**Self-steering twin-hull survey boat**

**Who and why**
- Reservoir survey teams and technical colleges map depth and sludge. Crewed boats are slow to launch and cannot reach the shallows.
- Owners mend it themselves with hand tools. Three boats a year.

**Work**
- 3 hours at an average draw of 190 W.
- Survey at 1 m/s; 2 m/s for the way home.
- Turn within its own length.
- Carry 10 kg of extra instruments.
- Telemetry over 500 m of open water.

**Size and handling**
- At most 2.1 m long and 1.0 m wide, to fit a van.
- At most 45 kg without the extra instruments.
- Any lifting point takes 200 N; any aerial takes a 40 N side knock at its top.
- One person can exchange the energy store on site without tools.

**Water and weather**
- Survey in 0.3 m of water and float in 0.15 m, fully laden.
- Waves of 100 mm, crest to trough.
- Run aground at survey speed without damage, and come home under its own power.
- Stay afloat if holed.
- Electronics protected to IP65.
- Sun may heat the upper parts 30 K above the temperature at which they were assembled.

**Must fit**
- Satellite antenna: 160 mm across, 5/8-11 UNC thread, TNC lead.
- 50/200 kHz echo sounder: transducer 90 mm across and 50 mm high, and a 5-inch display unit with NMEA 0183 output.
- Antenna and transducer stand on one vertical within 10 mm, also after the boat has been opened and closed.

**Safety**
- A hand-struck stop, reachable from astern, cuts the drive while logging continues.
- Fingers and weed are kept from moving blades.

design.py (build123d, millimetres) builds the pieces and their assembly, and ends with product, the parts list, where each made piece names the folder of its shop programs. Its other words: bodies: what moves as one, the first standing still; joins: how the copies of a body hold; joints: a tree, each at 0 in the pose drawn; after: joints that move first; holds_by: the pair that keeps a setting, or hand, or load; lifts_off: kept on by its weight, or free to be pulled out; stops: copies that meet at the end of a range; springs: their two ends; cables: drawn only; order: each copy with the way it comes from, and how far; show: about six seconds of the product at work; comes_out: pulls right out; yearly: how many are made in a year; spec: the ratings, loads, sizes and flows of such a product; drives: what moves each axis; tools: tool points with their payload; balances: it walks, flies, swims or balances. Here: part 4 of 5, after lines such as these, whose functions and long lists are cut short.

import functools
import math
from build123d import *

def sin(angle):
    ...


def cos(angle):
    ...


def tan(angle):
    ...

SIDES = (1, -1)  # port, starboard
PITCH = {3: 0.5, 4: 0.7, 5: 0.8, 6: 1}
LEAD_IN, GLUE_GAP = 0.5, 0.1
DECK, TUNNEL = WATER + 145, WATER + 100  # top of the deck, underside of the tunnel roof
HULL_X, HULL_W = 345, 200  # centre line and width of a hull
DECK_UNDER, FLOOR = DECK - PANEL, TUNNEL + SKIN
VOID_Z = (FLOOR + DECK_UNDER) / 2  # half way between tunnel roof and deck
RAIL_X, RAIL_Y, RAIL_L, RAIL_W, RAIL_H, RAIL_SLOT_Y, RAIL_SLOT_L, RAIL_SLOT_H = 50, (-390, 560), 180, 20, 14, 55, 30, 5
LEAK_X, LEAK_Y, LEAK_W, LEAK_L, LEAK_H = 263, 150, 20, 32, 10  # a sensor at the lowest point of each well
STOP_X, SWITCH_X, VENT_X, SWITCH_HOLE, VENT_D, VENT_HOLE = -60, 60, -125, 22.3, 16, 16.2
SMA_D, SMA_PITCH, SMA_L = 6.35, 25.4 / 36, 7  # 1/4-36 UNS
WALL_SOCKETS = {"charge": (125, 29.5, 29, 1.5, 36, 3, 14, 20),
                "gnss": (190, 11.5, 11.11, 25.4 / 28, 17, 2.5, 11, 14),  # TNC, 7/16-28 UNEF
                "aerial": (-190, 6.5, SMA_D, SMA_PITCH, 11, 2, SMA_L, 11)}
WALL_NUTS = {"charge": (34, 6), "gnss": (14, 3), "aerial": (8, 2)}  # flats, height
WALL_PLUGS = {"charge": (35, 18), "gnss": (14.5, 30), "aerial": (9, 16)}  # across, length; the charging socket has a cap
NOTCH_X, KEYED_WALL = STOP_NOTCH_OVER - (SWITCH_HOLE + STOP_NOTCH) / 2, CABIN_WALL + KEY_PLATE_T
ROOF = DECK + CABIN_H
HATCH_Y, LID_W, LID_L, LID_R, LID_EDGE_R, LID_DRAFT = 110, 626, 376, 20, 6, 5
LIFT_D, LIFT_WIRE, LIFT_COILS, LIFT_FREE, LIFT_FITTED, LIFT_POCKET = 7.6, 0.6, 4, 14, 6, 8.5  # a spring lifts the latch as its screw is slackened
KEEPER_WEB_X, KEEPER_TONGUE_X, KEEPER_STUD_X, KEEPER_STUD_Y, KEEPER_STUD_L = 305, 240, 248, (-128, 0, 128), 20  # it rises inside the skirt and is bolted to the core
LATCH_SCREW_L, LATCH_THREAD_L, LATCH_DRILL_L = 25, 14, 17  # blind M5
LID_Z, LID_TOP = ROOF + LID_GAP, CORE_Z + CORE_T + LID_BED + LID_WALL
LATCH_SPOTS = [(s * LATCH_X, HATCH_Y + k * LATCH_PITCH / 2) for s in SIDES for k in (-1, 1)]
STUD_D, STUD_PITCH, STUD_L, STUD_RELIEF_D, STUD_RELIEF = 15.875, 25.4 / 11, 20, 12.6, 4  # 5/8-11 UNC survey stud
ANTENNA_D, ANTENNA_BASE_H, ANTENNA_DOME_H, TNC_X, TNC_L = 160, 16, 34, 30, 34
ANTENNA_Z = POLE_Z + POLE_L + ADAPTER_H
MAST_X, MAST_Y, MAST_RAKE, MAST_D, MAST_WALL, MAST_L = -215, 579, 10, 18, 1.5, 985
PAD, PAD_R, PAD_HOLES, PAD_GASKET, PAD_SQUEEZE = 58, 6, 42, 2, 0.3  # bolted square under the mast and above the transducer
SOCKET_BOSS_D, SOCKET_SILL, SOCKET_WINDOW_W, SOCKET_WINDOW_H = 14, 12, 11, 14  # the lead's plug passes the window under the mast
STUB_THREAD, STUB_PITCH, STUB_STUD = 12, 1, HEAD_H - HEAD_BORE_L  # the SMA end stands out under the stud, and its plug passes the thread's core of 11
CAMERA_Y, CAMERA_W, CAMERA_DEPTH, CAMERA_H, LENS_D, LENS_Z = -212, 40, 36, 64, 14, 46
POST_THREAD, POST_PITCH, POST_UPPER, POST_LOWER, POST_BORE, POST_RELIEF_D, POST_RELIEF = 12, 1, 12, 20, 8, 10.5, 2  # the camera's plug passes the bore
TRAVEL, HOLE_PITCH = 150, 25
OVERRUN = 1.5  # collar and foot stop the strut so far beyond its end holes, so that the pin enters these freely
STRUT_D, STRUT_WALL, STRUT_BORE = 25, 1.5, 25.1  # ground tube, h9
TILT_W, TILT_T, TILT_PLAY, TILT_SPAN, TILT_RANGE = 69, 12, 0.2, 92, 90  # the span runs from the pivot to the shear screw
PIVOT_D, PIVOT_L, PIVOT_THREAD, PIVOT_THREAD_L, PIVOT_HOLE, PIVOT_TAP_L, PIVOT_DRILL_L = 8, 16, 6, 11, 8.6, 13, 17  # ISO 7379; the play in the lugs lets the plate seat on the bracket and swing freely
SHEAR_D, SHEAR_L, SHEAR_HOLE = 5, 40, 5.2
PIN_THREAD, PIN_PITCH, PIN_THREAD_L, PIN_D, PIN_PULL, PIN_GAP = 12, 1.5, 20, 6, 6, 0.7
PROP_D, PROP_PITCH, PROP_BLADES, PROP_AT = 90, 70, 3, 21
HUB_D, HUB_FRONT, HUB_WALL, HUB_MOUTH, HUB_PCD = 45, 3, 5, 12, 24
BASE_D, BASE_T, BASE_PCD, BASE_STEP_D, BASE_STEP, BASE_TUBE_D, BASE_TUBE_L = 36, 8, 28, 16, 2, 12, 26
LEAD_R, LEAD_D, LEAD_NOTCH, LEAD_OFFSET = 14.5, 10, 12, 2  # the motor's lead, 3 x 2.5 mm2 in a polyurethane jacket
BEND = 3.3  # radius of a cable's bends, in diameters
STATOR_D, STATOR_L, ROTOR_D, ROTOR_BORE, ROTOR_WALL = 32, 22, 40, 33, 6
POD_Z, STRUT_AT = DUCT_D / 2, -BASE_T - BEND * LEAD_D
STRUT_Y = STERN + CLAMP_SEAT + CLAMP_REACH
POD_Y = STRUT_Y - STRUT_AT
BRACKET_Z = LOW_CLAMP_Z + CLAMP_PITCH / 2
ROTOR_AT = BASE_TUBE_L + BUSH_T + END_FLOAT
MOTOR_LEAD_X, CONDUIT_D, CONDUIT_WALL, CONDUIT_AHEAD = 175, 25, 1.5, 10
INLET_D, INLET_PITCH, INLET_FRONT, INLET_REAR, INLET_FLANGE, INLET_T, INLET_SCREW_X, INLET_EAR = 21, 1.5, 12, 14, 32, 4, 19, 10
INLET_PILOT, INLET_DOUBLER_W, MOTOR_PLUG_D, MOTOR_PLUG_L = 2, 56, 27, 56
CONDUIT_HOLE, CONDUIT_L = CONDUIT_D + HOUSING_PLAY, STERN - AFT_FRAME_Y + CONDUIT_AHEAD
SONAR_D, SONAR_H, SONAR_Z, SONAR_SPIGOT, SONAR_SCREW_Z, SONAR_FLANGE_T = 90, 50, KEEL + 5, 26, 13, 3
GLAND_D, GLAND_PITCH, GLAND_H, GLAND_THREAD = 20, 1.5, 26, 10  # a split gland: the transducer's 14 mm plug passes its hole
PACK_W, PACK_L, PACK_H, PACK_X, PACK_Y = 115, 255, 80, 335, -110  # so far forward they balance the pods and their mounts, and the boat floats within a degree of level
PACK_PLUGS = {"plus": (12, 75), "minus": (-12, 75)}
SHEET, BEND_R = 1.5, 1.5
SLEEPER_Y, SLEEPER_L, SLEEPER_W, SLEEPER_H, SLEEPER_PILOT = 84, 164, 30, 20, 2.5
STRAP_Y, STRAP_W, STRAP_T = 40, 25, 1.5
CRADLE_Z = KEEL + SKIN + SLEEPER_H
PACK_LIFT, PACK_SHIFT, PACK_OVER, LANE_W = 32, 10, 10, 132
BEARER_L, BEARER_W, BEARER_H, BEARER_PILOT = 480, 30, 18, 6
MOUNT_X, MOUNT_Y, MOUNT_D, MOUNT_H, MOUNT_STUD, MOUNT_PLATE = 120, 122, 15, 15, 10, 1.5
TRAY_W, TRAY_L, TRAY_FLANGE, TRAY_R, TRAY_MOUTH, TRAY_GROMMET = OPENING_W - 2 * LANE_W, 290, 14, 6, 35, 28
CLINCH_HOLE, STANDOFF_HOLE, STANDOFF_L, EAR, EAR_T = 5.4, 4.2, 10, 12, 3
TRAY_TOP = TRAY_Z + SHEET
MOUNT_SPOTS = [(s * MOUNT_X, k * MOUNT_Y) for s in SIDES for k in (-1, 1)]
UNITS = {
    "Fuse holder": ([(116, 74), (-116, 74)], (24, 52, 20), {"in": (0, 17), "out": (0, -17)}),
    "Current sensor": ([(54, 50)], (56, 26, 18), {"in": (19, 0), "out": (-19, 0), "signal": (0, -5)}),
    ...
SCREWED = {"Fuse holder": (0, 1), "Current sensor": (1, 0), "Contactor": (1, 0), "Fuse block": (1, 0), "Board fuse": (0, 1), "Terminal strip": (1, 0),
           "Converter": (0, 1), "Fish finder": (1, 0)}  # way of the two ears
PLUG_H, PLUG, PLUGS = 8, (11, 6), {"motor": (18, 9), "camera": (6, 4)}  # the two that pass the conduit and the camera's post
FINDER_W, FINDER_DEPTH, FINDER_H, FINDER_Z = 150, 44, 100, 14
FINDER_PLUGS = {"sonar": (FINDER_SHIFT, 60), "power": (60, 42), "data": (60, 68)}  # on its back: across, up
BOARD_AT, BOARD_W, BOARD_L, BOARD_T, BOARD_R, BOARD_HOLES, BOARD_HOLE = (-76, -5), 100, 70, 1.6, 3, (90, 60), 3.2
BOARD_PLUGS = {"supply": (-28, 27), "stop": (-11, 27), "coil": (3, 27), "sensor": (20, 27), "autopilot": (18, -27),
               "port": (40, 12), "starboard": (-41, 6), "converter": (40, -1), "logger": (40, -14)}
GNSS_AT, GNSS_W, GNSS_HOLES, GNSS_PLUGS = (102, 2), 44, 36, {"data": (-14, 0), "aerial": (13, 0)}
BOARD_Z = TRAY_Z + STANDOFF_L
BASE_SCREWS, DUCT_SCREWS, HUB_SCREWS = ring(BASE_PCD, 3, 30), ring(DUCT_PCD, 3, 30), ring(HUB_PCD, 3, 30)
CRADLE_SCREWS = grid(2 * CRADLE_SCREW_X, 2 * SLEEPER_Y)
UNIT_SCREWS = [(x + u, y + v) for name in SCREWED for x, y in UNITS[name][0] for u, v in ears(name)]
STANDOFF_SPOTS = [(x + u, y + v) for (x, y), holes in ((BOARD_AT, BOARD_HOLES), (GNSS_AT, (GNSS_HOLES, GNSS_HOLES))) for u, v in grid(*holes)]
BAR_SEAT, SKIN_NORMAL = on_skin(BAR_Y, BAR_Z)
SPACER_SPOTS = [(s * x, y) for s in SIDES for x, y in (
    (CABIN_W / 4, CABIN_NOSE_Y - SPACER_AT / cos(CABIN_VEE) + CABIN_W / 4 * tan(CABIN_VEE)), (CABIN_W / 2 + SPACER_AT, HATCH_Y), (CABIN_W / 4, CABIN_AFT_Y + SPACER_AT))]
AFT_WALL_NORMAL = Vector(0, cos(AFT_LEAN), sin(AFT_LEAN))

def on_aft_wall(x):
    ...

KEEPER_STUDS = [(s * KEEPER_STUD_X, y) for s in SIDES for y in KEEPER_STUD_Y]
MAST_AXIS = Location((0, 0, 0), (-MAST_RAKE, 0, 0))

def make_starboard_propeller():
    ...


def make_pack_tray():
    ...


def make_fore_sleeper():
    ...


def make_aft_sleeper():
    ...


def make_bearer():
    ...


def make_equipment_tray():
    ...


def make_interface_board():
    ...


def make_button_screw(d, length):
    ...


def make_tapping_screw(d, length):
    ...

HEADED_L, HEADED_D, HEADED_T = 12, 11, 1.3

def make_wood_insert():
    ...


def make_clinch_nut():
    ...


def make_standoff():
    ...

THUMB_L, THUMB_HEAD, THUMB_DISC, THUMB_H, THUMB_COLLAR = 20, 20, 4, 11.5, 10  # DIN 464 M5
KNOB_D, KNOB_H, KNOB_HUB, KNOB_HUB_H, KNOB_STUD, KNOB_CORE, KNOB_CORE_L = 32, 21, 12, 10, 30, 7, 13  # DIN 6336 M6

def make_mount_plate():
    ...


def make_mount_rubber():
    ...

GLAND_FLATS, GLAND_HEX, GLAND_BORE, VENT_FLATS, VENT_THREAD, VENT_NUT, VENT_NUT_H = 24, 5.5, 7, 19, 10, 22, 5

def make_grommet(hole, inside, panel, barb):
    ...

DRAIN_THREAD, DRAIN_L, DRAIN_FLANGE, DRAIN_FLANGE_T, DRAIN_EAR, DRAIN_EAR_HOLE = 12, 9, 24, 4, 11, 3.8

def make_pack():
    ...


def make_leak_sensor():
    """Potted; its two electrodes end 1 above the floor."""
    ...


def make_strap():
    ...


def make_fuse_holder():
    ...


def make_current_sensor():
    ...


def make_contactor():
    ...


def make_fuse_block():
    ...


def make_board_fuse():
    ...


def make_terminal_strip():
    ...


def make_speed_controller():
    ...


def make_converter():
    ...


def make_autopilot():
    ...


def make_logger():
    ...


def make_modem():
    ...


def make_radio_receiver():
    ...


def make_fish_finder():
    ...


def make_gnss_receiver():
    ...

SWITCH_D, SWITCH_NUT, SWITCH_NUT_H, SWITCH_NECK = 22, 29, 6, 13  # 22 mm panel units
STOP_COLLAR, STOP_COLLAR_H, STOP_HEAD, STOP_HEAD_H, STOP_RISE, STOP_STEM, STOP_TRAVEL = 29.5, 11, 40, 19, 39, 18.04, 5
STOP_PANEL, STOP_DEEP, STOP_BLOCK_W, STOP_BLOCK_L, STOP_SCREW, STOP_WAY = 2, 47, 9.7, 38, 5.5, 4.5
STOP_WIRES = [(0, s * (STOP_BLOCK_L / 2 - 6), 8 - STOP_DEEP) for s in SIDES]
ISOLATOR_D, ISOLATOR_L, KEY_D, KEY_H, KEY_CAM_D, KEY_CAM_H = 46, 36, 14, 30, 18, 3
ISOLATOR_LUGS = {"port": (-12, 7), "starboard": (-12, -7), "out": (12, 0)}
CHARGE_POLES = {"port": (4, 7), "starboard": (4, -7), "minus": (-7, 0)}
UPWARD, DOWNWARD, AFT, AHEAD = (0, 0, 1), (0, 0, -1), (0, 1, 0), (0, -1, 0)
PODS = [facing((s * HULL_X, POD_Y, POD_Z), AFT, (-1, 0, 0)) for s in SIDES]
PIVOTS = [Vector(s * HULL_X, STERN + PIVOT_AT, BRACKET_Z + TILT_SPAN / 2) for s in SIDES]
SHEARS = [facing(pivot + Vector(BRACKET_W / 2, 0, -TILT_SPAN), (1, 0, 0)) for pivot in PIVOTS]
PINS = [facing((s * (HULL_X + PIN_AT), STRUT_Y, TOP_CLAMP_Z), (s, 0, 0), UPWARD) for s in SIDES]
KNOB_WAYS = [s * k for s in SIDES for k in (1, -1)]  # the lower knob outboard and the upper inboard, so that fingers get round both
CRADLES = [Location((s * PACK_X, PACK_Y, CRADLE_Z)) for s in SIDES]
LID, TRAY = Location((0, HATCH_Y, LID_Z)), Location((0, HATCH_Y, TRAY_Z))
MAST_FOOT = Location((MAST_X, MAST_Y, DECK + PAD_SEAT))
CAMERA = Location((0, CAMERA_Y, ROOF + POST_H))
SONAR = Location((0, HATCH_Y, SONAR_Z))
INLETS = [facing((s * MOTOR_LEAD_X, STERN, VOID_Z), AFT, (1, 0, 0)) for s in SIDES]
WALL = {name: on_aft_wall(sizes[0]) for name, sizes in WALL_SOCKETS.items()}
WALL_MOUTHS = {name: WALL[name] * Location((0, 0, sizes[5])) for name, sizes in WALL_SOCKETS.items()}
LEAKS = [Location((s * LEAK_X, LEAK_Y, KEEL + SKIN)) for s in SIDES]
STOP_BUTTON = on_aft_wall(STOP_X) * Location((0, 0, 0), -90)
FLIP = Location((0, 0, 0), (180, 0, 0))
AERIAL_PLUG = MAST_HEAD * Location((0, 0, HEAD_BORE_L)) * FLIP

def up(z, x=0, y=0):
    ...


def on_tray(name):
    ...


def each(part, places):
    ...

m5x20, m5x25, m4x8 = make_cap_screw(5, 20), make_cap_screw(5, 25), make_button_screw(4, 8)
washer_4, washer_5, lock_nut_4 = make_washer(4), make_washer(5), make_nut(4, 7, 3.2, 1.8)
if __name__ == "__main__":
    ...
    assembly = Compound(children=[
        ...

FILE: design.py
        PODS[1] * make_starboard_propeller(),  # Starboard propeller-1
        *each(make_button_screw(3, 10), [pod * up(ROTOR_AT + ROTOR_WALL + HUB_WALL, x, y) for pod in PODS for x, y in HUB_SCREWS]),  # Propeller screw
        *each(make_fore_sleeper(), [at * up(0, 0, -SLEEPER_Y) for at in CRADLES]),  # Fore sleeper
        *each(make_aft_sleeper(), [at * up(0, 0, SLEEPER_Y) for at in CRADLES]),  # Aft sleeper
        *each(make_pack_tray(), CRADLES),  # Pack tray
        *each(make_tapping_screw(3.5, 16), [at * up(SHEET, x, y) for at in CRADLES for x, y in CRADLE_SCREWS]),  # Pack tray screw
        *each(make_pack(), [at * up(SHEET) for at in CRADLES]),  # Battery pack
        *each(make_strap(), [at * up(0, 0, k * STRAP_Y) for at in CRADLES for k in SIDES]),  # Strap
        *each(make_leak_sensor(), LEAKS),  # Leak sensor
        *each(make_bearer(), [TRAY * up(-MOUNT_H, 0, k * MOUNT_Y) for k in (-1, 1)]),  # Bearer
        *each(make_wood_insert(), [TRAY * up(-MOUNT_H, x, y) for x, y in MOUNT_SPOTS]),  # Bearer insert
        *each(make_mount_plate(), [TRAY * up(-MOUNT_H, x, y) for x, y in MOUNT_SPOTS]),  # Mount foot
        *each(make_mount_rubber(), [TRAY * up(-MOUNT_H, x, y) for x, y in MOUNT_SPOTS]),  # Mount rubber
        *each(make_mount_plate(), [TRAY * up(0, x, y) * FLIP for x, y in MOUNT_SPOTS]),  # Mount head
        *each(lock_nut_4, [TRAY * up(SHEET, x, y) for x, y in MOUNT_SPOTS]),  # Mount nut
        TRAY * make_equipment_tray(),  # Equipment tray-1
        TRAY * make_grommet(TRAY_MOUTH, TRAY_GROMMET, SHEET, 2),  # Tray grommet-1
        *each(make_clinch_nut(), [TRAY * up(0, x, y) * FLIP for x, y in UNIT_SCREWS]),  # Clinch nut
        *each(m4x8, [TRAY * up(SHEET + EAR_T, x, y) for x, y in UNIT_SCREWS]),  # Unit screw
        *each(make_standoff(), [TRAY * up(0, x, y) for x, y in STANDOFF_SPOTS]),  # Standoff
        *each(make_button_screw(3, 6), [TRAY * up(STANDOFF_L + BOARD_T, x, y) for x, y in STANDOFF_SPOTS]),  # Board screw
        TRAY * up(STANDOFF_L, *BOARD_AT) * make_interface_board(),  # Interface board-1
        TRAY * up(STANDOFF_L, *GNSS_AT) * make_gnss_receiver(),  # GNSS receiver-1
        *each(make_fuse_holder(), on_tray("Fuse holder")),  # Fuse holder
        *each(make_current_sensor(), on_tray("Current sensor")),  # Current sensor
        *each(make_contactor(), on_tray("Contactor")),  # Contactor
        *each(make_fuse_block(), on_tray("Fuse block")),  # Fuse block
        *each(make_board_fuse(), on_tray("Board fuse")),  # Board fuse
        *each(make_terminal_strip(), on_tray("Terminal strip")),  # Terminal strip
        *each(make_speed_controller(), on_tray("Speed controller")),  # Speed controller
        *each(make_converter(), on_tray("Converter")),  # Converter
        *each(make_fish_finder(), on_tray("Fish finder")),  # Fish finder
        *each(make_autopilot(), on_tray("Autopilot")),  # Autopilot
        *each(make_logger(), on_tray("Logger")),  # Logger
        *each(make_modem(), on_tray("Modem")),  # Modem
        *each(make_radio_receiver(), on_tray("Radio receiver")),  # Radio receiver
    ])


# ---------------------------------------------------------------- Harness

RED, BLACK, GREY = "red plastic", "black plastic", "grey plastic"
MAIN, DRIVE, SIGNAL, WIRE, COAX, SONAR_LEAD = 5, 3.6, 3, 2, 5, 6  # 6 mm2, 2.5 mm2, screened multicore, 0.75 mm2, RG-58, the transducer's
LOW_RUN, MID_RUN, HIGH_RUN, TOP_RUN = (TRAY_TOP + z for z in (42, 52, 68, 82))
DROP_Y = 320  # where the leads go down to pass under the aft deck
LANE_FORE, LANE_AFT = -45, 280  # here leads cross ahead of a pack's lane, and behind it
WELL_X, WELL_RUN, FLOOR_RUN, EDGE_X = 255, 285, FLOOR + 12, TRAY_W / 2 - 6  # leads along a well's inner wall, over the floor, and along the tray's edge
BIGHT_X, BIGHT_Z, CREST_Z = 270, 245, 374  # the slack loop of a motor lead, and its top over the collar


def point(place, *local):
    return (place * Location(local)).position


def terminal(name, key, copy=0):
    spots, (_, _, h), terminals = UNITS[name]
    return Vector(spots[copy]) + Vector(terminals[key]) + Vector(0, HATCH_Y, TRAY_TOP + h + PLUG_H)


def socket(key, dx=0):
    return Vector(BOARD_AT) + Vector(BOARD_PLUGS[key]) + Vector(dx, HATCH_Y, BOARD_Z + BOARD_T)


def gnss(key):
    return Vector(GNSS_AT) + Vector(GNSS_PLUGS[key]) + Vector(0, HATCH_Y, BOARD_Z + PLUG_H)


def pole(key, copy):
    return point(CRADLES[copy], *PACK_PLUGS[key], SHEET + PACK_H + PLUG_H)


def finder(key, out=0):
    x, z = FINDER_PLUGS[key]
    return point(on_tray("Fish finder")[0], x, FINDER_DEPTH / 2 + PLUG_H + out, z)


def lug(key, out=0):
    return point(on_aft_wall(SWITCH_X), *ISOLATOR_LUGS[key], -KEYED_WALL - ISOLATOR_L - PLUG_H - out)


def rise(start, z):
    """From a terminal straight up to the height of its run."""
    return [start, Vector(start.X, start.Y, z)]


def hop(start, end, z, *over):
    return [*rise(start, z), *(Vector(x, y, z) for x, y in over), *rise(end, z)[::-1]]


def rounded(corners, d, body="hull"):
    """Points and directions of a cable that runs straight from corner to corner."""
    corners = [Vector(c) for c in corners]
    ways = [(b - a).normalized() for a, b in zip(corners, corners[1:])]
    spots = [(corners[0], ways[0])]
    for corner, before, after in zip(corners[1:], ways, ways[1:]):
        reach = BEND * d * tan(before.get_angle(after) / 2)
        spots += [(corner - before * reach, before), (corner + after * reach, after)]
    return [[body, list(p), list(way)] for p, way in spots + [(corners[-1], ways[-1])]]


def cable(d, finish, corners):
    return {"d": d, "finish": finish, "through": rounded(corners, d)}


def behind(name, out=0, x=0, y=0):
    """The inner end of a socket in the aft wall."""
    return point(WALL[name], x, y, -WALL_SOCKETS[name][7] - out)


def plug_end(name, out=0, y=0):
    return point(WALL_MOUTHS[name], 0, y, WALL_PLUGS[name][1] + out)


def pack_lead(key, k, finish, end, apart):
    """From the pack's plug along the well's inner wall, and behind the lane over the floor to the tray."""
    x, y, z, top = SIDES[k] * WELL_X, LANE_AFT - apart, WELL_RUN + apart, end.Z + BEND * MAIN + 1
    return cable(MAIN, finish, [*rise(pole(key, k), z), (x, PACK_Y + PACK_L / 2, z), (x, y, z), (x, y, FLOOR_RUN), (end.X, y, FLOOR_RUN), (end.X, y, top), *rise(end, top)[::-1]])


def leak_lead(k):
    """Up the well's inner wall, and ahead of the lane to the autopilot."""
    start, end, x, z = point(LEAKS[k], 0, 0, LEAK_H), terminal("Autopilot", f"{NAMES[k]} leak"), SIDES[k] * WELL_X, CRADLE_Z + PACK_LIFT
    return cable(SIGNAL, GREY, [*rise(start, z), (x, HATCH_Y, z), (x, LANE_FORE, z), (x, LANE_FORE, FLOOR_RUN), (end.X, LANE_FORE, FLOOR_RUN), (end.X, LANE_FORE, LOW_RUN - 6), *rise(end, LOW_RUN - 6)[::-1]])


def motor_tail(k):
    """From the speed controller through the conduit to the socket in the transom."""
    start = terminal("Speed controller", "motor", k)
    top = start.Z + BEND * LEAD_D + 1
    return cable(LEAD_D, "black rubber", [*rise(start, top), *[(SIDES[k] * MOTOR_LEAD_X, DROP_Y, z) for z in (top, VOID_Z)], point(INLETS[k], 0, 0, -INLET_REAR)])


def motor_lead(k):
    """From its plug through the slack loop and down the strut; the plug is wired on once the collar is fitted."""
    s, start = SIDES[k], point(INLETS[k], 0, 0, INLET_T + MOTOR_PLUG_L)
    loop_y, strut_x = start.Y + BEND * LEAD_D + 1, s * (HULL_X + LEAD_OFFSET)
    through = rounded([start, (start.X, loop_y, VOID_Z), (start.X, loop_y, BIGHT_Z), (s * BIGHT_X, STRUT_Y, BIGHT_Z), (s * BIGHT_X, STRUT_Y, CREST_Z), (strut_x, STRUT_Y, CREST_Z),
                       (s * HULL_X, STRUT_Y, POD_Z + LEAD_R), point(PODS[k], 0, LEAD_R, LEAD_IN - BASE_T)], LEAD_D)
    for spot in through[-7:]:
        spot[0] = f"{NAMES[k]} pod"
    return {"d": LEAD_D, "finish": "black rubber", "through": through}


def antenna_lead():
    """It bends aft under the antenna, passes over the lid, and plugs into the aft wall."""
    hang = [Vector(x, HATCH_Y + y, z) for x, y, z in ((TNC_X, 0, ANTENNA_Z - TNC_L), (38, 14, 596), (76, 85, 575), (140, 180, 560), (175, 280, 544))]
    ways = [Vector(DOWNWARD)] + [(b - a).normalized() for a, b in zip(hang, hang[2:])] + [Vector(0.2, 0.9, -0.35).normalized()]
    fixed = rounded([plug_end("gnss", 20, 30), plug_end("gnss", 20), plug_end("gnss")], COAX)
    return {"d": COAX, "finish": "black rubber", "through": [["hatch", list(p), list(way)] for p, way in zip(hang, ways)] + fixed}


def mast_lead():
    """From its plug in the aft wall through the socket's window and up the mast to its plug on the antenna."""
    foot, z = MAST_FOOT * MAST_AXIS, SOCKET_SILL + SOCKET_WINDOW_H / 3
    return cable(SIGNAL, BLACK, [plug_end("aerial"), plug_end("aerial", 20), point(foot, 0, -PAD, z), point(foot, 0, 0, z), point(AERIAL_PLUG, 0, 0, WALL_PLUGS["aerial"][1])])


def charging_lead(key):
    """From a pack's stud on the main switch, where it lies under that pack's own lead."""
    deep, (x, y) = -KEYED_WALL - ISOLATOR_L - PLUG_H / 2, CHARGE_POLES[key]
    return cable(MAIN, RED, [point(on_aft_wall(SWITCH_X), *ISOLATOR_LUGS[key], deep), point(WALL["charge"], x, y, deep), behind("charge", 0, x, y)])


def stop_wire(k):
    x, y, z = STOP_WIRES[k]
    start, out = point(STOP_BUTTON, x, y, z), point(STOP_BUTTON, x, 3 * y, z)
    return cable(WIRE, RED, [start, out, (out.X, DROP_Y - 20, TOP_RUN), *rise(socket("stop", 2.5 * k - 1.25), TOP_RUN)[::-1]])


# ---------------------------------------------------------------- Product

NAMES = ("port", "starboard")
WHITE, ANODISED, STAINLESS = "white paint", "black anodised aluminium", "stainless steel"
ALLOY, SHEET_ALLOY, MARINE = "aluminium 6061-T6", "aluminium 5052-H32", "stainless steel 316"


def made(name, material, finish):
    return {name: {"folder": name.lower().replace(" ", "_"), "material": material, "finish": finish}}


def standard(size, *names, material=MARINE, finish=STAINLESS):
    return {name: {"bought": size, "material": material, "finish": finish} for name in names}


def bought(name, sold_as, material, finish, grams, *threads, **more):
    return {name: {"bought": sold_as, "material": material, "finish": finish, "grams": grams, **({"threads": list(threads)} if threads else {}), **more}}


def thread(male, d, pitch, start, end, x=0, y=0):
    return {"male": male, "d": d, "pitch": pitch, "from": [x, y, start], "to": [x, y, end]}


def copies(name, count, side=0):
    """The names of count copies; side 1 gives the second lot."""
    return [f"{name}-{side * count + k + 1}" for k in range(count)]


def put(names, way=None, travel=40, **more):
    names = [names] if isinstance(names, str) else names
    return {"put": names, **({"from": list(way), "travel": travel} if way else {}), **more}


def joined(how, *pairs):
    return [[a, b, how] for first, others in pairs for a in [first] for b in ([others] if isinstance(others, str) else others)]


def pod_steps(k):
    n, propeller = k + 1, f"{NAMES[k].capitalize()} propeller-1"
    duct = [put(f"Duct-{n}"), put(copies("Pad insert", 4, k), UPWARD), put(copies("Duct insert", 3, k), AHEAD)]
    return [put(f"Motor base-{n}"), put(f"Front bush-{n}", AHEAD), put(f"Rear bush-{n}", AFT), put(f"Stator-{n}", AFT), put(f"Shaft-{n}", AHEAD, 70),
            put(f"Rotor-{n}", AFT, 50), put(f"Shaft washer-{n}", AFT), put(f"Shaft nut-{n}", AFT), put(propeller, AFT, 50), put(copies("Propeller screw", 3, k), AFT),
            put(f"Pod nose-{n}", AHEAD), put(copies("Motor screw", 3, k), AHEAD, 60), {"group": f"{NAMES[k]} duct", "steps": duct}, put(f"@{NAMES[k]} duct", AFT, 60),
            put(copies("Duct screw", 3, k), AHEAD), put(f"Pod foot-{n}", UPWARD), put(copies("Pod screw", 4, k), UPWARD), put(f"Strut-{n}", UPWARD),
            put(f"Strut screw-{2 * k + 1}", (1, 0, 0)), put(f"Strut screw-{2 * k + 2}", (-1, 0, 0))]


def slide_steps(k):
    s, n, clamps = SIDES[k], k + 1, [(i, KNOB_WAYS[i - 1]) for i in (2 * k + 1, 2 * k + 2)]
    knobs = [step for i, way in clamps for step in (put(f"Knob washer-{i}", (way, 0, 0)), put([f"Star knob-{i}", f"Knob stud-{i}"], (way, 0, 0)))]
    return [put(f"Transom bracket-{n}", AFT), put(copies("Bracket bolt", 4, k), AFT), put(f"Tilt plate-{n}", AFT),
            put([f"Pivot screw-{2 * k + 1}", f"Shear screw-{n}"], (1, 0, 0), 50), put(f"Pivot screw-{2 * k + 2}", (-1, 0, 0)),
            put(copies("Clamp", 2, k), AFT), *[put(f"Clamp insert-{i}", (-way, 0, 0)) for i, way in clamps],
            put(copies("Clamp washer", 4, k), AFT, 70), put(copies("Clamp screw", 4, k), AFT, 80), {"group": f"{NAMES[k]} pod", "steps": pod_steps(k)}, put(f"@{NAMES[k]} pod", DOWNWARD, 80),
            put(f"Collar-{n}", UPWARD), put(f"Collar screw-{2 * k + 1}", (1, 0, 0)), put(f"Collar screw-{2 * k + 2}", (-1, 0, 0)),
            *knobs, {"group": f"{NAMES[k]} plunger", "steps": [put([f"Pin body-{n}", f"Height pin-{n}"]), put(f"Pin nut-{n}", (-s, 0, 0))]}, put(f"@{NAMES[k]} plunger", (s, 0, 0)),
            put(f"Motor plug-{n}", AFT)]


def pack_way(s):
    """From its tray out of the hatch."""
    over = FLOOR + BEARER_H + PACK_OVER
    return [[0, 0, PACK_LIFT], [0, HATCH_Y - PACK_Y, 0], [-s * PACK_SHIFT, 0, over - CRADLE_Z - SHEET - PACK_LIFT],
            [s * ((TRAY_W + LANE_W) / 2 + PACK_SHIFT - PACK_X), 0, 0], [0, 0, LID_TOP - over]]


def drain_steps(k):
    """The pair in the transom, or the pair in the fore frame."""
    return [put(copies(name, count, k), AFT) for name, count in (("Drain socket", 2), ("Drain screw", 4), ("Drain plug", 2))]


def wall_steps(socket, nut, plug):
    return [put(f"{socket}-1", OUTSIDE), put(f"{nut}-1", INSIDE), put(f"{plug}-1", OUTSIDE)]


def wall_socket(name, pieces, sold_as, plug_sold_as, material, finish, grams):
    """The socket, its nut and its plug or cap."""
    _, _, d, pitch, _, t, front, rear = WALL_SOCKETS[name]
    return {**bought(pieces[0], sold_as, material, finish, grams[0], thread(True, d, pitch, 0, -rear), thread(True, d, pitch, t, t + front)),
            **bought(pieces[1], sold_as, material, finish, grams[1], thread(False, d, pitch, 0, WALL_NUTS[name][1])),
            **bought(pieces[2], plug_sold_as, material, finish, grams[2], thread(False, d, pitch, 0, front))}


INNER = ["Port inner side-1", "Starboard inner side-1"]
OUTER = ["Port outer side-1", "Starboard outer side-1"]
STEMS = ["Port stem-1", "Starboard stem-1"]
CROSS = ["Fore frame-1", "Aft frame-1", "Transom-1"]
TAPED = ["Speed controller-1", "Speed controller-2", "Autopilot-1", "Logger-1", "Modem-1", "Radio receiver-1"]
BOLTED = [f"{name}-{k + 1}" for name in SCREWED for k in range(len(UNITS[name][0]))]
OUTSIDE, INSIDE = tuple(AFT_WALL_NORMAL), tuple(-AFT_WALL_NORMAL)
ALONG_MAST, DOWN_MAST = ((0, s * sin(MAST_RAKE), s * cos(MAST_RAKE)) for s in (1, -1))
MOTOR = "flooded brushless motor set 3222, potted stator and magnet bell, 12.8 V 250 W, 300 KV, lead 3 x 2.5 mm2"
ANTENNA, CAMERA_UNIT = "GNSS survey antenna 160, L1/L2/L5/L6, 5/8-11, TNC", "USB camera 1080p, IP67, 5 V, M12 x 1 mount, lead with a 4-pin JST GH plug"
STOP, ISOLATOR = "emergency stop button 22 mm, 40 mm head, twist release, 1 NC", "battery main switch 100 A for two packs, 22 mm panel neck, two locating pegs, IP66"
KNOB, PIN, MOUNT = "star knob 32, M6x30 stud, DIN 6336", "index plunger M12x1.5, pin 6, travel 6, with rest position, stainless", "rubber buffer mount 15 x 15 M4, two studs 10 mm"
CHARGING, TNC, SMA = ("Charging socket", "Charging nut", "Charging cap"), ("TNC socket", "TNC nut", "TNC plug"), ("SMA socket", "SMA nut", "SMA plug")
BUSH = "flanged plain bush 6 x 8 x 8, flange 12, underwater grade"  # it takes up under 0.1 % of water, and keeps its clearance
SEALANT = "marine polyurethane adhesive sealant, elastic, UV-proof"
LATCH_SWING, LATCH_RANGE, HATCH_LIFT, TURN = 90, [-17.7, 197.7], 120, 360
SHEAR_OUT = (SHEAR_L + 2) / PITCH[SHEAR_D] * TURN
FOUR = (1, 2, 3, 4)

product = {
    "name": "Autonomous survey catamaran",
    "yearly": 3,
    "balances": True,
    "pieces": {
        **{k: v for name in ("Tunnel roof", "Port inner side", "Starboard inner side", "Port outer side", "Starboard outer side", "Bottom", "Transom", "Deck") for k, v in made(name, "plywood", WHITE).items()},
        **{k: v for name in ("Fore frame", "Aft frame", "Lid core", "Lid rib", "Camera doubler", "Sonar doubler", "Inlet doubler", "Drain doubler", "Cabin ledge") for k, v in made(name, "plywood", "plywood").items()},
        **made("Port stem", "cedar", WHITE), **made("Starboard stem", "cedar", WHITE), **made("Bridge beam", "cedar", WHITE), **made("Keel strip", "oak", WHITE), **made("Strap rail", "oak", WHITE),
        **made("Fore sleeper", "mahogany", "mahogany"), **made("Aft sleeper", "mahogany", "mahogany"), **made("Bearer", "mahogany", "mahogany"), **made("Roof beam", "spruce", "spruce"),
        **made("Fore foam", "foam", "light blue plastic"), **made("Aft foam", "foam", "light blue plastic"),  # closed-cell
        **made("Cabin", "ASA", "white plastic"), **made("Lid", "ASA", "white plastic"), **made("Foot packer", "ABS", "white plastic"), **made("Conduit", "PVC", GREY),
        **made("Hatch seal", "foam", "black rubber"),  # closed-cell EPDM sponge, ASTM D1056 2A0: about 10 kPa at 25 %, 15 at 40 %
        **made("Pad gasket", "rubber EPDM", "black rubber"),
        **made("Keeper", SHEET_ALLOY, "aluminium"), **made("Latch", ALLOY, ANODISED), **made("Latch spring", "stainless steel 304", STAINLESS), **made("Latch bar", ALLOY, "aluminium"),
        **made("Locating pin", ALLOY, "aluminium"), **made("Nut boss", ALLOY, "aluminium"), **made("Port key plate", SHEET_ALLOY, "aluminium"), **made("Starboard key plate", SHEET_ALLOY, "aluminium"),
        **made("Pole foot", ALLOY, ANODISED), **made("Pole", ALLOY, ANODISED), **made("Antenna adapter", ALLOY, ANODISED),
        **made("Mast socket", "PA12", "white plastic"), **made("Mast", ALLOY, "light grey paint"), **made("Mast head", "acetal (POM)", BLACK),
        **made("Camera post", ALLOY, ANODISED), **made("Backing pad", ALLOY, "aluminium"),
        **made("Bow bar", ALLOY, ANODISED), **made("Bar socket", "PA12", BLACK),
        **made("Sonar flange", MARINE, STAINLESS), **made("Sonar stem", MARINE, STAINLESS),
        **made("Transom bracket", ALLOY, "aluminium"), **made("Transom backing", ALLOY, "aluminium"), **made("Tilt plate", ALLOY, "aluminium"), **made("Clamp", "acetal (POM)", BLACK),
        **made("Strut", MARINE, STAINLESS), **made("Collar", ALLOY, ANODISED), **made("Pod foot", ALLOY, ANODISED),
        **made("Duct", "PA12", "white plastic"), **made("Pod nose", "PA12", "white plastic"),
        **made("Port propeller", "PA12", "#14457e plastic"), **made("Starboard propeller", "PA12", "#14457e plastic"),
        **made("Motor base", ALLOY, ANODISED), **made("Shaft", MARINE, STAINLESS),
        **made("Pack tray", SHEET_ALLOY, "aluminium"), **made("Equipment tray", SHEET_ALLOY, ANODISED), **made("Interface board", "FR4", "green"),
        **standard("ISO4762 M3x12", "Duct screw", "Motor screw"), **standard("ISO4762 M4x16", "Pod screw"),
        # Steel socket screws with no lock nut, the camera's post and the telemetry antenna are set with a thread locker that is safe on plastics
        **standard("ISO4762 M5x20", "Sonar screw", "Clamp screw"), **standard("ISO4762 M5x25", "Handle screw", "Socket screw"),
        **standard("ISO4762 M5x30", "Foot bolt"), **standard("ISO4762 M6x25", "Bracket bolt"),
        **standard("ISO7380 M3x6", "Board screw"), **standard("ISO7380 M3x10", "Propeller screw"),
        **standard("ISO7380 M4x8", "Unit screw", "Collar screw", "Strut screw"), **standard("ISO7380 M4x10", "Transducer screw"),
        **standard("WOOD 4x25", "Bar screw"), **standard("TAPPING 3.5x16", "Pack tray screw"), **standard("TAPPING 3.5x19", "Drain screw"), **standard("TAPPING 2.9x19", "Inlet screw"),
        **standard("ISO10511 M4", "Mount nut", "Shaft nut", "Keeper nut"), **standard("ISO7040 M5", "Foot nut"), **standard("ISO4035 M12x1", "Camera nut"), **standard("ISO4035 M12x1.5", "Pin nut"),
        **standard("ISO7089 M4", "Shaft washer", "Keeper washer"), **standard("ISO7089 M5", "Clamp washer"), **standard("ISO7089 M6", "Knob washer"), **standard("ISO7089 M12", "Camera washer"),
        **standard("NYLON M5", "Sealing washer", material="PA6", finish="white plastic"), **bought("Foot washer", "ISO7093 washer M5, 15 x 1, stainless", MARINE, STAINLESS, 1.2),
        **standard("CLINCH M4", "Clinch nut"), **standard("STANDOFF M3x10", "Standoff"), **standard("STUD M4x20", "Keeper stud"),
        **standard("FOOT 10x3", "Bed spacer", material="rubber", finish="black rubber"),
        **bought("Cabin bed", SEALANT, "polyurethane rubber", "white plastic", 250), **bought("Lid bed", SEALANT, "polyurethane rubber", "white plastic", 47),
        **bought("Beam tape", "double-sided acrylic foam tape 10 x 2", "acrylic foam", GREY, 11),
        **{name: {"bought": f"INSERT {size}", "finish": "brass"} for name, size in (("Duct insert", "M3x6"), ("Pad insert", "M4x6"), ("Socket insert", "M5x8"))},
        **bought("Clamp insert", "headed, knurled insert for plastics M6 x 12, for an 8 mm hole", "brass", "brass", 3, thread(False, 6, PITCH[6], HEADED_T, -HEADED_L)),
        **bought("Bearer insert", "threaded insert for wood M4 x 10, flush", "brass", "brass", 2, thread(False, 4, PITCH[4], 0, -10), thread(True, 8, -2.5, 0, -10)),
        **bought("Latch screw", "knurled thumb screw M5 x 25, with collar, head 20 x 11.5", "stainless steel 303", "blackened steel", 18, thread(True, 5, PITCH[5], 0, -LATCH_SCREW_L)),
        **bought("Mast screw", "knurled thumb screw M5 x 20, with collar, head 20 x 11.5", "stainless steel 303", "blackened steel", 17, thread(True, 5, PITCH[5], 0, -THUMB_L)),
        **bought("Pivot screw", "shoulder screw 8 x 16, M6, ISO 7379, stainless A4", MARINE, STAINLESS, 13.5, thread(True, PIVOT_THREAD, PITCH[PIVOT_THREAD], 0, -PIVOT_THREAD_L)),
        **standard("ISO4762 M5x40", "Shear screw", material="PA6", finish=BLACK),  # nylon, finger-tight and with no locker: it works in shear alone and needs no preload; never a metal one
        **bought("Star knob", KNOB, "PA6-GF30", BLACK, 9), **bought("Knob stud", KNOB, "stainless steel 304", STAINLESS, 9, thread(True, 6, PITCH[6], 0, -KNOB_STUD)),
        **bought("Pin body", PIN, "stainless steel 303", STAINLESS, 16, thread(True, PIN_THREAD, PIN_PITCH, -1, -PIN_THREAD_L)), **bought("Height pin", PIN, "stainless steel 303", BLACK, 16),
        **bought("Front bush", BUSH, "PPS with solid lubricant", "dark grey plastic", 0.4), **bought("Rear bush", BUSH, "PPS with solid lubricant", "dark grey plastic", 0.4),
        **bought("Mount foot", MOUNT, "zinc steel", "zinc steel", 2.9, thread(True, 4, PITCH[4], 0, -MOUNT_STUD)), **bought("Mount rubber", MOUNT, "rubber", "black rubber", 2.4),
        **bought("Mount head", MOUNT, "zinc steel", "zinc steel", 2.9, thread(True, 4, PITCH[4], 0, -MOUNT_STUD)),
        **bought("Gland", "split cable gland M20 x 1.5 with sealing ring, for a 5 to 7 mm cable with its plug on, IP67", "PA6", "light grey plastic", 14, thread(True, GLAND_D, GLAND_PITCH, 0, -GLAND_THREAD)),
        **bought("Tray grommet", "open grommet for a 35 mm hole in 1.5 mm sheet, bore 28", "rubber EPDM", "black rubber", 4),
        **bought("Vent nut", "locknut M16 x 1.5, nylon", "PA6", "light grey plastic", 1.3, thread(False, VENT_D, GLAND_PITCH, 0, VENT_NUT_H)),
        **bought("Vent", "membrane vent plug M16 x 1.5, IP68", "PA6", "light grey plastic", 5, thread(True, VENT_D, GLAND_PITCH, 0, -VENT_THREAD)),
        **wall_socket("charge", CHARGING, "panel socket SP29, 3 poles 50 A, keyed, D-flat, with sealing ring and nut, IP68", "screw cap SP29 with sealing ring, IP68", "PA6", BLACK, (40, 6, 10)),
        **wall_socket("gnss", TNC, "TNC bulkhead socket 50 ohm, D-flat, with O-ring and nut, IP67", "TNC cable plug for RG-58, IP67", "brass", "chrome", (16, 2, 14)),
        **wall_socket("aerial", SMA, "SMA bulkhead socket 50 ohm, D-flat, with O-ring and nut, IP67", "SMA cable plug for RG-316, IP67", "brass", "chrome", (4, 0.5, 3)),
        **bought("Motor socket", "flange socket SP21, 3 poles 30 A, keyed, with gasket, IP68", "PA6", BLACK, 22, thread(True, INLET_D, INLET_PITCH, INLET_T, INLET_T + INLET_FRONT)),
        **bought("Motor plug", "cable plug SP21, 3 poles 30 A, keyed, for a 7 to 12 mm cable, IP68", "PA6", BLACK, 30, thread(False, INLET_D, INLET_PITCH, 0, INLET_FRONT)),
        **bought("Drain socket", "transom drain socket M12 x 1.5, with a two-screw flange", "PA6", "white plastic", 4, thread(False, DRAIN_THREAD, 1.5, DRAIN_FLANGE_T, -DRAIN_L)),
        **bought("Drain plug", "winged drain plug M12 x 1.5 with sealing ring, finger-tight", "PA6", "white plastic", 3, thread(True, DRAIN_THREAD, 1.5, 0, -DRAIN_L - DRAIN_FLANGE_T)),
        **bought("Leak sensor", "leak sensor, potted, 5 V 5 mA, open-collector output, IP68", "ABS", "blue plastic", 12),
        **bought("Handle", "bridge handle 137 x 41, two counterbored holes 117 apart", "PA6-GF30", BLACK, 55),
        **bought("Strap", "hook-and-loop battery strap 25 x 500", "fabric", "black fabric", 15),
        **bought("Stator", MOTOR, "epoxy", "dark green plastic", 85),
        **bought("Rotor", MOTOR, "stainless steel 430", "blackened steel", 110, *[thread(False, 3, PITCH[3], ROTOR_AT + ROTOR_WALL, ROTOR_AT, x, y) for x, y in HUB_SCREWS]),
        **bought("GNSS antenna", ANTENNA, "aluminium", "dark grey paint", 280, thread(False, STUD_D, STUD_PITCH, 0, STUD_L + 2)), **bought("GNSS radome", ANTENNA, "ASA", "white plastic", 120),
        **bought("Telemetry antenna", "stub antenna 920 MHz, M12 x 1 stud 16 long and an SMA end 7 beyond it, IP67", "ASA", "dark grey plastic", 32,
                 thread(True, STUB_THREAD, STUB_PITCH, 0, -STUB_STUD), thread(True, SMA_D, SMA_PITCH, -STUB_STUD, -STUB_STUD - SMA_L)),
        **bought("Camera", CAMERA_UNIT, "ASA", "#dcdadc plastic", 80, thread(False, POST_THREAD, POST_PITCH, 0, POST_UPPER + 2)), **bought("Camera lens", CAMERA_UNIT, "glass", "dark grey plastic", 3),
        **bought("Transducer", "echo sounder transducer 50/200 kHz 600 W, with temperature sensor", "urethane", BLACK, 900,
                 *[{"male": False, "d": 4, "pitch": PITCH[4], "from": [s * (STRUT_D / 2 - STRUT_WALL), 0, SONAR_H + SONAR_SCREW_Z], "to": [0, 0, SONAR_H + SONAR_SCREW_Z]} for s in SIDES]),
        **bought("Fish finder", "fish finder 5 inch, 50/200 kHz, 12 V 10 W, NMEA 0183, on its foot", "ABS", "dark grey plastic", 800),
        **bought("Battery pack", "LiFePO4 battery pack 12.8 V 30 Ah, IP67, with BMS protection, thermistor, sealed keyed plug and carrying loop", "ABS", BLACK, 3500),
        **bought("Fuse holder", "MIDI fuse holder with 40 A fuse, 32 V", "PA6", BLACK, 45), **bought("Current sensor", "Hall current sensor module 100 A, 5 V", "PA6", "dark grey plastic", 40),

        **bought("Contactor", "DC contactor 100 A, 12 V coil 3 W", "PA6", BLACK, 180), **bought("Terminal strip", "bus terminal strip, 6 studs, 100 A", "PA6", BLACK, 80),
        **bought("Fuse block", "fuse block with a common stud and two 30 A blade fuses, 32 V", "PA6", BLACK, 70), **bought("Board fuse", "blade fuse holder with 5 A fuse, 32 V", "PA6", BLACK, 15),
        **bought("Speed controller", "brushless speed controller 30 A, reversing, 7 to 26 V", "aluminium", "blue anodised aluminium", 50),
        **bought("Converter", "filtered DC converter, 9 to 18 V in, 12 V 3 A out", "aluminium", "aluminium", 110),
        **bought("Autopilot", "autopilot with inertial sensors, compass and memory card, 5 V 2 W", "ABS", "orange plastic", 60),
        **bought("Logger", "single-board computer in its case, 5 V 3 W", "aluminium", "aluminium", 70),
        **bought("Modem", "telemetry modem 920 MHz, 5 V", "ABS", GREY, 30), **bought("Radio receiver", "radio-control receiver 2.4 GHz, 5 V", "ABS", BLACK, 15),
        **bought("GNSS receiver", "GNSS receiver board, RTK and QZSS L6, 5 V", "FR4", RED, 20),
        **bought("Stop button body", STOP, "PA6", BLACK, 14, thread(True, SWITCH_D, 1.5, -0.5, -SWITCH_NECK)), **bought("Stop button head", STOP, "PA6", RED, 14),
        **bought("Stop button nut", STOP, "PA6", GREY, 4, thread(False, SWITCH_D, 1.5, -STOP_PANEL - SWITCH_NUT_H, -STOP_PANEL)), **bought("Stop button contacts", STOP, "PA6", GREY, 17),
        **bought("Main switch", ISOLATOR, "PA6", BLACK, 110, thread(True, SWITCH_D, 1.5, -KEYED_WALL, SWITCH_NECK)), **bought("Main switch key", ISOLATOR, "PA6", RED, 6),
        **bought("Main switch nut", ISOLATOR, "PA6", BLACK, 4, thread(False, SWITCH_D, 1.5, -STOP_PANEL - SWITCH_NUT_H, -STOP_PANEL)),
    },
    "bodies": {
        "hull": ["Tunnel roof-1"],
        **{f"{side} mount": [f"{name}-{k + 1}" for name in ("Tilt plate", "Pin body", "Pin nut")] + [*copies("Clamp washer", 4, k), *copies("Clamp screw", 4, k)]
           + [c for name in ("Pivot screw", "Clamp", "Clamp insert", "Knob washer", "Star knob", "Knob stud") for c in copies(name, 2, k)]
           for k, side in enumerate(NAMES)},
        **{f"{side} shear screw": [f"Shear screw-{k + 1}"] for k, side in enumerate(NAMES)},
        **{f"{side} pod": [f"{name}-{k + 1}" for name in ("Strut", "Collar", "Pod foot", "Duct", "Pod nose", "Motor base", "Front bush", "Rear bush", "Stator")]
           + [c for name, count in (("Collar screw", 2), ("Strut screw", 2), ("Pod screw", 4), ("Pad insert", 4), ("Duct insert", 3), ("Duct screw", 3), ("Motor screw", 3)) for c in copies(name, count, k)]
           for k, side in enumerate(NAMES)},
        **{f"{side} rotor": [f"{side.capitalize()} propeller-1", *(f"{name}-{k + 1}" for name in ("Shaft", "Rotor", "Shaft washer", "Shaft nut")), *copies("Propeller screw", 3, k)] for k, side in enumerate(NAMES)},
        **{f"{side} pin": [f"Height pin-{k + 1}"] for k, side in enumerate(NAMES)},
        "hatch": ["Lid-1", "Lid core-1", *copies("Lid rib", 2), "Hatch seal-1", "Pole foot-1", "Pole-1", "Antenna adapter-1", "GNSS antenna-1", "GNSS radome-1", *copies("Locating pin", 2), *copies("Keeper", 2),
                  "Lid bed-1", "Foot packer-1", *(c for name in ("Keeper stud", "Keeper washer", "Keeper nut") for c in copies(name, len(KEEPER_STUDS))),
                  *copies("Foot bolt", 4), *copies("Sealing washer", 4), *copies("Foot washer", 4), *copies("Foot nut", 4)],
        **{f"latch {k}": [f"Latch-{k}"] for k in FOUR},
        "stop button": ["Stop button head-1"],
        "switch key": ["Main switch key-1"],
    },
    "joins": [
        # Thickened epoxy; the fillets and glass tape inside the seams are not drawn
        *joined("glue", ("Tunnel roof-1", [*INNER, *CROSS, "Bridge beam-1", "Sonar doubler-1", *copies("Bearer", 2)]), ("Deck-1", [*INNER, *OUTER, *CROSS, *STEMS, "Bridge beam-1", "Backing pad-1", "Cabin ledge-1", *copies("Strap rail", 8)]),
                *[(f"Bottom-{n}", [INNER[n - 1], OUTER[n - 1], *CROSS, f"Fore sleeper-{n}", f"Aft sleeper-{n}", f"Keel strip-{n}"]) for n in (1, 2)], *[(STEMS[k], [INNER[k], OUTER[k]]) for k in (0, 1)],
                *[(side, CROSS) for side in INNER + OUTER], ("Bridge beam-1", INNER), ("Sonar doubler-1", "Backing pad-2"), ("Fore frame-1", copies("Fore foam", 2)), ("Aft frame-1", copies("Aft foam", 2)),
                ("Transom-1", [*copies("Transom backing", 2), *copies("Drain doubler", 2), *copies("Inlet doubler", 2), *copies("Conduit", 2), *copies("Nut boss", 4)]),
                ("Cabin ledge-1", INNER), ("Fore frame-1", copies("Drain doubler", 2, 1)),
                ("Lid core-1", [*copies("Lid rib", 2), *copies("Locating pin", 2)]), ("Pole-1", ["Pole foot-1", "Antenna adapter-1"]),
                *[(f"Motor base-{n}", f"Stator-{n}") for n in (1, 2)]),
        # Elastic polyurethane and foam tape, and contact glue under the seal
        *joined("glue", ("Cabin bed-1", ["Cabin-1", "Cabin ledge-1", "Deck-1"]), ("Cabin ledge-1", copies("Bed spacer", len(SPACER_SPOTS))),
                ("Cabin-1", [*copies("Beam tape", 2), "Camera doubler-1"]),
                *[(f"Beam tape-{n}", f"Roof beam-{n}") for n in (1, 2)], ("Lid bed-1", ["Lid-1", "Lid core-1"]), ("Lid core-1", "Hatch seal-1"), ("Bow bar-1", copies("Bar socket", 2))),
        *joined("glue", ("Cabin-1", ["Camera post-1", *copies("Latch bar", 2)]), ("Lid core-1", copies("Keeper", 2)), ("Lid-1", "Pole foot-1"),
                ("Transom-1", [*copies("Transom bracket", 2), *copies("Drain socket", 2)]), ("Fore frame-1", copies("Drain socket", 2, 1))),
        *joined("glue", ("Equipment tray-1", TAPED), *[(f"Bottom-{n}", f"Leak sensor-{n}") for n in (1, 2)]),
        *joined("weld", ("Sonar flange-1", "Sonar stem-1")),  # TIG fillet
        *joined("press", ("Equipment tray-1", [*copies("Clinch nut", len(UNIT_SCREWS)), *copies("Standoff", len(STANDOFF_SPOTS))]), ("Mast socket-1", "Socket insert-1"),
                *[(f"Keeper-{k + 1}", copies("Keeper stud", len(KEEPER_STUD_Y), k)) for k in (0, 1)],
                *[(f"Clamp-{n}", f"Clamp insert-{n}") for n in FOUR], *[(f"Duct-{k + 1}", copies("Pad insert", 4, k) + copies("Duct insert", 3, k)) for k in (0, 1)],
                *[(f"Motor base-{n}", [f"Front bush-{n}", f"Rear bush-{n}"]) for n in (1, 2)]),
        *joined("tie", *[(strap, [f"Battery pack-{k + 1}", f"Pack tray-{k + 1}"]) for k in (0, 1) for strap in copies("Strap", 2, k)]),
    ],
    "joints": [
        # A mount tilts once its nylon screw has sheared or been taken out
        *[{"name": f"{side} shear screw", "type": "screw", "on": f"{side} mount", "moves": f"{side} shear screw", "at": list(SHEARS[k].position), "axis": [1, 0, 0],
           "pitch": PITCH[SHEAR_D], "range": [0, SHEAR_OUT], "comes_out": True} for k, side in enumerate(NAMES)],
        *[{"name": f"{side} tilt", "type": "hinge", "on": "hull", "moves": f"{side} mount", "at": list(PIVOTS[k]), "axis": [1, 0, 0], "range": [0, TILT_RANGE],
           "after": {f"{side} shear screw": SHEAR_OUT}} for k, side in enumerate(NAMES)],
        *[{"name": f"{side} pin", "type": "slide", "on": f"{side} mount", "moves": f"{side} pin", "at": list(PINS[k].position), "axis": [SIDES[k], 0, 0], "range": [0, PIN_PULL],
           "holds_by": [f"Pin body-{k + 1}", f"Height pin-{k + 1}"]} for k, side in enumerate(NAMES)],
        *[{"name": f"{side} height", "type": "slide", "on": f"{side} mount", "moves": f"{side} pod", "at": [SIDES[k] * HULL_X, STRUT_Y, BRACKET_Z], "axis": [0, 0, 1], "range": [-OVERRUN, TRAVEL + OVERRUN],
           "after": {f"{side} pin": PIN_PULL}, "holds_by": [f"Clamp-{2 * k + 2}", f"Strut-{k + 1}"]} for k, side in enumerate(NAMES)],
        *[{"name": f"{side} propeller", "type": "hinge", "on": f"{side} pod", "moves": f"{side} rotor", "at": [SIDES[k] * HULL_X, POD_Y + PROP_AT, POD_Z], "axis": [0, SIDES[k], 0]} for k, side in enumerate(NAMES)],
        *[{"name": f"latch {k}", "type": "hinge", "on": "hull", "moves": f"latch {k}", "at": [x, y, ROOF], "axis": [0, 0, math.copysign(1, x)], "range": LATCH_RANGE,
           "holds_by": [f"Latch screw-{k}", f"Latch-{k}"]} for k, (x, y) in zip(FOUR, LATCH_SPOTS)],
        {"name": "hatch", "type": "slide", "on": "hull", "moves": "hatch", "at": [0, HATCH_Y, LID_Z], "axis": [0, 0, 1], "range": [0, HATCH_LIFT], "lifts_off": True, "comes_out": True,
         "after": {f"latch {k}": LATCH_SWING for k in FOUR}, "holds_by": ["Hatch seal-1", "Cabin-1"]},
        {"name": "stop button", "type": "slide", "on": "hull", "moves": "stop button", "at": list(on_aft_wall(STOP_X).position), "axis": list(INSIDE), "range": [0, STOP_TRAVEL],
         "holds_by": ["Stop button body-1", "Stop button head-1"]},
        {"name": "main switch", "type": "hinge", "on": "hull", "moves": "switch key", "at": list(on_aft_wall(SWITCH_X).position), "axis": list(OUTSIDE), "range": [0, 90],
         "holds_by": ["Main switch-1", "Main switch key-1"]},
    ],
    "stops": [stop for k, side in enumerate(NAMES) for stop in ({"joint": f"{side} height", "at": -OVERRUN, "between": [f"Collar-{k + 1}", f"Clamp-{2 * k + 2}"]},
                                                              {"joint": f"{side} height", "at": TRAVEL + OVERRUN, "between": [f"Pod foot-{k + 1}", f"Clamp-{2 * k + 1}"]},
                                                              *({"joint": f"{side} tilt", "at": at, "between": [f"Tilt plate-{k + 1}", f"Transom bracket-{k + 1}"]} for at in (0, TILT_RANGE)))],
    "springs": [{"copy": f"Latch spring-{k}", "from": ["hull", [x, y, ROOF]], "to": [f"latch {k}", [x, y, ROOF + LIFT_FITTED]]} for k, (x, y) in zip(FOUR, LATCH_SPOTS)],
    "drives": [{"joint": f"{side} propeller", "by": [f"Stator-{k + 1}", f"Rotor-{k + 1}"], "rated": 0.5, "peak": 0.8, "speed": 3000 * 6, "brake": False} for k, side in enumerate(NAMES)],
    "tools": [{"on": "Deck-1", "at": [0, sum(RAIL_Y) / 2, DECK + RAIL_H], "payload_kg": 10}],  # the middle of a load shared over the strap rails
    # Rails
    #   12.8 V, 50 A: two 30 Ah packs, a 40 A fuse each, main switch, current sensor; 6 mm2
    #   12.8 V drives, 2 x 25 A: contactor, a 30 A fuse and a 30 A speed controller for each motor, back by the terminal strip; 2.5 mm2, and 3 x 2.5 mm2 through conduit, 30 A plug and strut
    #   14.6 V charging, 2 x 10 A, for packs that are left in the boat: from the capped socket in the aft wall to each pack's side of the open main switch, behind its 40 A fuse, and back by the terminal strip; 6 mm2
    #   12.8 V, 3 A: from ahead of the contactor through a 5 A fuse to the interface board; 0.75 mm2; it feeds the contactor's coil and the converter
    #   12 V, 1 A: converter to fish finder, which drives the transducer by its screened lead
    #   5 V, 2 A: from the board to autopilot, current sensor and logger; the autopilot feeds GNSS receiver, modem, radio receiver and leak sensors, the logger the camera
    # The throttle pulses go from the autopilot over the board to the speed controllers. The motors have no brakes or encoders.
    # The stop button lies in series with the contactor's coil and the board's watchdog: either cuts the drives, and the logger runs on.
    # Each leak sensor has a three-core lead to an input of the autopilot, which then warns the shore by the modem and returns to the launch point.
    # The aerial leads plug into bulkhead sockets, and the leads of transducer and camera pass gland and post with their plugs on. No two sockets of the board are alike.
    # Leads of several cores and coaxial leads are drawn as one cable; lugs, plugs and the ties that hold the harness to the tray's slots, the floor and the wells' walls are not drawn
    "cables": [
        *[pack_lead("plus", k, RED, terminal("Fuse holder", "in", k), MAIN + 1) for k in (0, 1)],
        *[pack_lead("minus", k, BLACK, terminal("Terminal strip", stud), 0) for k, stud in enumerate((5, 0))],
        cable(MAIN, RED, [*rise(terminal("Fuse holder", "out", 0), HIGH_RUN), (100, 250, HIGH_RUN), lug("port", 35), lug("port")]),
        cable(MAIN, RED, [*rise(terminal("Fuse holder", "out", 1), HIGH_RUN), (-40, 285, HIGH_RUN), (60, 294, LOW_RUN), lug("starboard", 22), lug("starboard")]),
        cable(MAIN, RED, [*rise(terminal("Current sensor", "in"), HIGH_RUN), (52, 250, HIGH_RUN), lug("out", 35), lug("out")]),
        cable(MAIN, RED, hop(terminal("Current sensor", "out"), terminal("Contactor", "in"), HIGH_RUN)),
        cable(MAIN, RED, hop(terminal("Contactor", "out"), terminal("Fuse block", "in"), HIGH_RUN)),
        cable(DRIVE, RED, hop(terminal("Fuse block", "port"), terminal("Speed controller", "plus", 0), LOW_RUN, (35, 174))),
        cable(DRIVE, RED, hop(terminal("Fuse block", "starboard"), terminal("Speed controller", "plus", 1), LOW_RUN)),
        cable(DRIVE, BLACK, hop(terminal("Terminal strip", 4), terminal("Speed controller", "minus", 0), MID_RUN)),
        cable(DRIVE, BLACK, hop(terminal("Terminal strip", 1), terminal("Speed controller", "minus", 1), MID_RUN)),
        motor_tail(0), motor_tail(1), motor_lead(0), motor_lead(1),
        charging_lead("port"), charging_lead("starboard"),
        cable(MAIN, BLACK, [*(behind("charge", out, *CHARGE_POLES["minus"]) for out in (0, 45)), *rise(terminal("Terminal strip", 3), TOP_RUN)[::-1]]),
        cable(DRIVE, RED, hop(terminal("Contactor", "tap"), terminal("Board fuse", "in"), HIGH_RUN - 6, (22, 150))),
        cable(WIRE, RED, hop(terminal("Board fuse", "out"), socket("supply", -2), HIGH_RUN - 8, (0, 120), (-90, 116))),
        cable(WIRE, BLACK, hop(terminal("Terminal strip", 2), socket("supply", 2), TOP_RUN - 6)),
        stop_wire(0), stop_wire(1),
        cable(SIGNAL, GREY, hop(socket("coil"), terminal("Contactor", "coil"), HIGH_RUN - 6)),
        cable(SIGNAL, GREY, hop(socket("sensor"), terminal("Current sensor", "signal"), MID_RUN - 5)),
        cable(SIGNAL, "orange plastic", hop(socket("port"), terminal("Speed controller", "signal", 0), LOW_RUN - 6, (-15, 138), (82, 138))),
        cable(SIGNAL, "orange plastic", hop(socket("starboard"), terminal("Speed controller", "signal", 1), LOW_RUN - 6, (-115, 140), (-101, 160), (-101, 205))),
        cable(SIGNAL, GREY, hop(socket("converter"), terminal("Converter", "in"), MID_RUN + 2, (0, 94), (90, 90))),
        cable(SIGNAL, GREY, hop(socket("logger"), terminal("Logger", "power"), MID_RUN - 4, (0, 87), (97, 87))),
        cable(SIGNAL, GREY, hop(socket("autopilot"), terminal("Autopilot", "board"), LOW_RUN - 6, (-110, 78), (-110, 14), (-55, 14))),
        cable(SIGNAL, GREY, hop(terminal("Autopilot", "radio"), terminal("Radio receiver", "data"), MID_RUN - 4)),
        cable(SIGNAL, GREY, hop(terminal("Autopilot", "modem"), terminal("Modem", "data"), LOW_RUN)),
        cable(SIGNAL, GREY, hop(terminal("Autopilot", "gnss"), gnss("data"), HIGH_RUN - 10, (62, -10), (66, 60))),
        cable(SIGNAL, GREY, hop(terminal("Autopilot", "logger"), terminal("Logger", "autopilot"), LOW_RUN - 6)),
        leak_lead(0), leak_lead(1),
        cable(SIGNAL, GREY, [finder("power"), finder("power", 20), *rise(terminal("Converter", "out"), finder("power").Z)[::-1]]),
        cable(SIGNAL, GREY, [finder("data"), finder("data", 12), (75, finder("data", 12).Y, HIGH_RUN), *rise(terminal("Logger", "sounder"), HIGH_RUN)[::-1]]),
        cable(SONAR_LEAD, "black rubber", [*rise(point(SONAR, 0, 0, SONAR_H + SONAR_SPIGOT), finder("sonar").Z), finder("sonar")]),
        cable(SIGNAL, BLACK, [point(CAMERA, 0, 0, POST_UPPER + 2), (0, CAMERA_Y, HIGH_RUN), *rise(terminal("Logger", "camera"), HIGH_RUN)[::-1]]),
        cable(SIGNAL, BLACK, [*rise(terminal("Modem", "aerial"), MID_RUN), (-EDGE_X, 10, MID_RUN), (-EDGE_X, 255, HIGH_RUN), behind("aerial", 30), behind("aerial")]),
        cable(COAX, "black rubber", [behind("gnss"), behind("gnss", 20), (EDGE_X, 255, TOP_RUN), *rise(gnss("aerial"), TOP_RUN)[::-1]]),
        mast_lead(), antenna_lead(),
    ],
    # The packs go in after the wired tray, by the way on which they are changed on site.
    "order": [
        put("Tunnel roof-1"), *[put(INNER[k], (SIDES[k], 0, 0)) for k in (0, 1)], put("Bridge beam-1", AHEAD, 200), put(CROSS, UPWARD, 240),
        *[put(STEMS[k], (SIDES[k], 0, 0)) for k in (0, 1)], put(copies("Bottom", 2), DOWNWARD, 100), *[put(OUTER[k], (SIDES[k], 0, 0), 100) for k in (0, 1)], put(copies("Keel strip", 2), DOWNWARD),
        put(copies("Drain doubler", 4), UPWARD, 240), *drain_steps(1), put(copies("Leak sensor", 2), UPWARD, 240),
        put(copies("Transom backing", 2), UPWARD, 120), put(copies("Fore foam", 2) + copies("Aft foam", 2), UPWARD, 240), put(copies("Fore sleeper", 2) + copies("Aft sleeper", 2), UPWARD, 240),
        put(copies("Pack tray", 2), UPWARD, 240), put(copies("Pack tray screw", 8), UPWARD, 240), put(copies("Bearer", 2) + ["Sonar doubler-1"], UPWARD), put("Backing pad-2", UPWARD),
        put(copies("Bearer insert", 4), UPWARD), put(copies("Inlet doubler", 2) + copies("Nut boss", 4), AHEAD), put(copies("Conduit", 2), AFT, CONDUIT_L + 10),
        {"group": "deck", "steps": [put("Deck-1"), put(["Backing pad-1", "Cabin ledge-1"], DOWNWARD)]}, put("@deck", UPWARD), put(copies("Strap rail", 8), UPWARD),
        *drain_steps(0),
        {"group": "roof frame", "steps": [put("Roof beam-1"), put(copies("Latch bar", 2), AFT), put("Roof beam-2", AFT), put(copies("Beam tape", 2), UPWARD)]},
        {"group": "cabin", "steps": [
            put("Cabin-1"), put("@roof frame", DOWNWARD, 60), put("Camera doubler-1", DOWNWARD), put(["Port key plate-1", "Starboard key plate-1"], INSIDE), put("Vent-1", OUTSIDE), put("Vent nut-1", INSIDE),
            *wall_steps(*CHARGING), *wall_steps(*TNC), *wall_steps(*SMA),
            put(["Stop button body-1", "Stop button head-1"], OUTSIDE), put("Stop button nut-1", INSIDE), put("Stop button contacts-1", INSIDE),
            put(["Main switch-1", "Main switch key-1"], INSIDE, 50), put("Main switch nut-1", OUTSIDE),
            put("Camera post-1", UPWARD), put("Camera washer-1", DOWNWARD), put("Camera nut-1", DOWNWARD), put(["Camera-1", "Camera lens-1"], UPWARD)]},
        put(copies("Bed spacer", len(SPACER_SPOTS)), UPWARD), put("Cabin bed-1", in_place="poured"), put("@cabin", UPWARD),
        put(copies("Motor socket", 2) + copies("Handle", 2), AFT), put(copies("Inlet screw", 4) + copies("Handle screw", 4), AFT, 60),
        {"group": "bow bar", "steps": [put("Bow bar-1"), put("Bar socket-1", (1, 0, 0)), put("Bar socket-2", (-1, 0, 0))]}, put("@bow bar", AHEAD, 100),
        *[put(copies("Bar screw", 2, k), (-SIDES[k] * SKIN_NORMAL.X, SKIN_NORMAL.Y, SKIN_NORMAL.Z)) for k in (0, 1)],
        {"group": "sonar", "steps": [put("Sonar stem-1"), put("Sonar flange-1", UPWARD), put("Pad gasket-2", UPWARD)]}, put("@sonar", DOWNWARD),
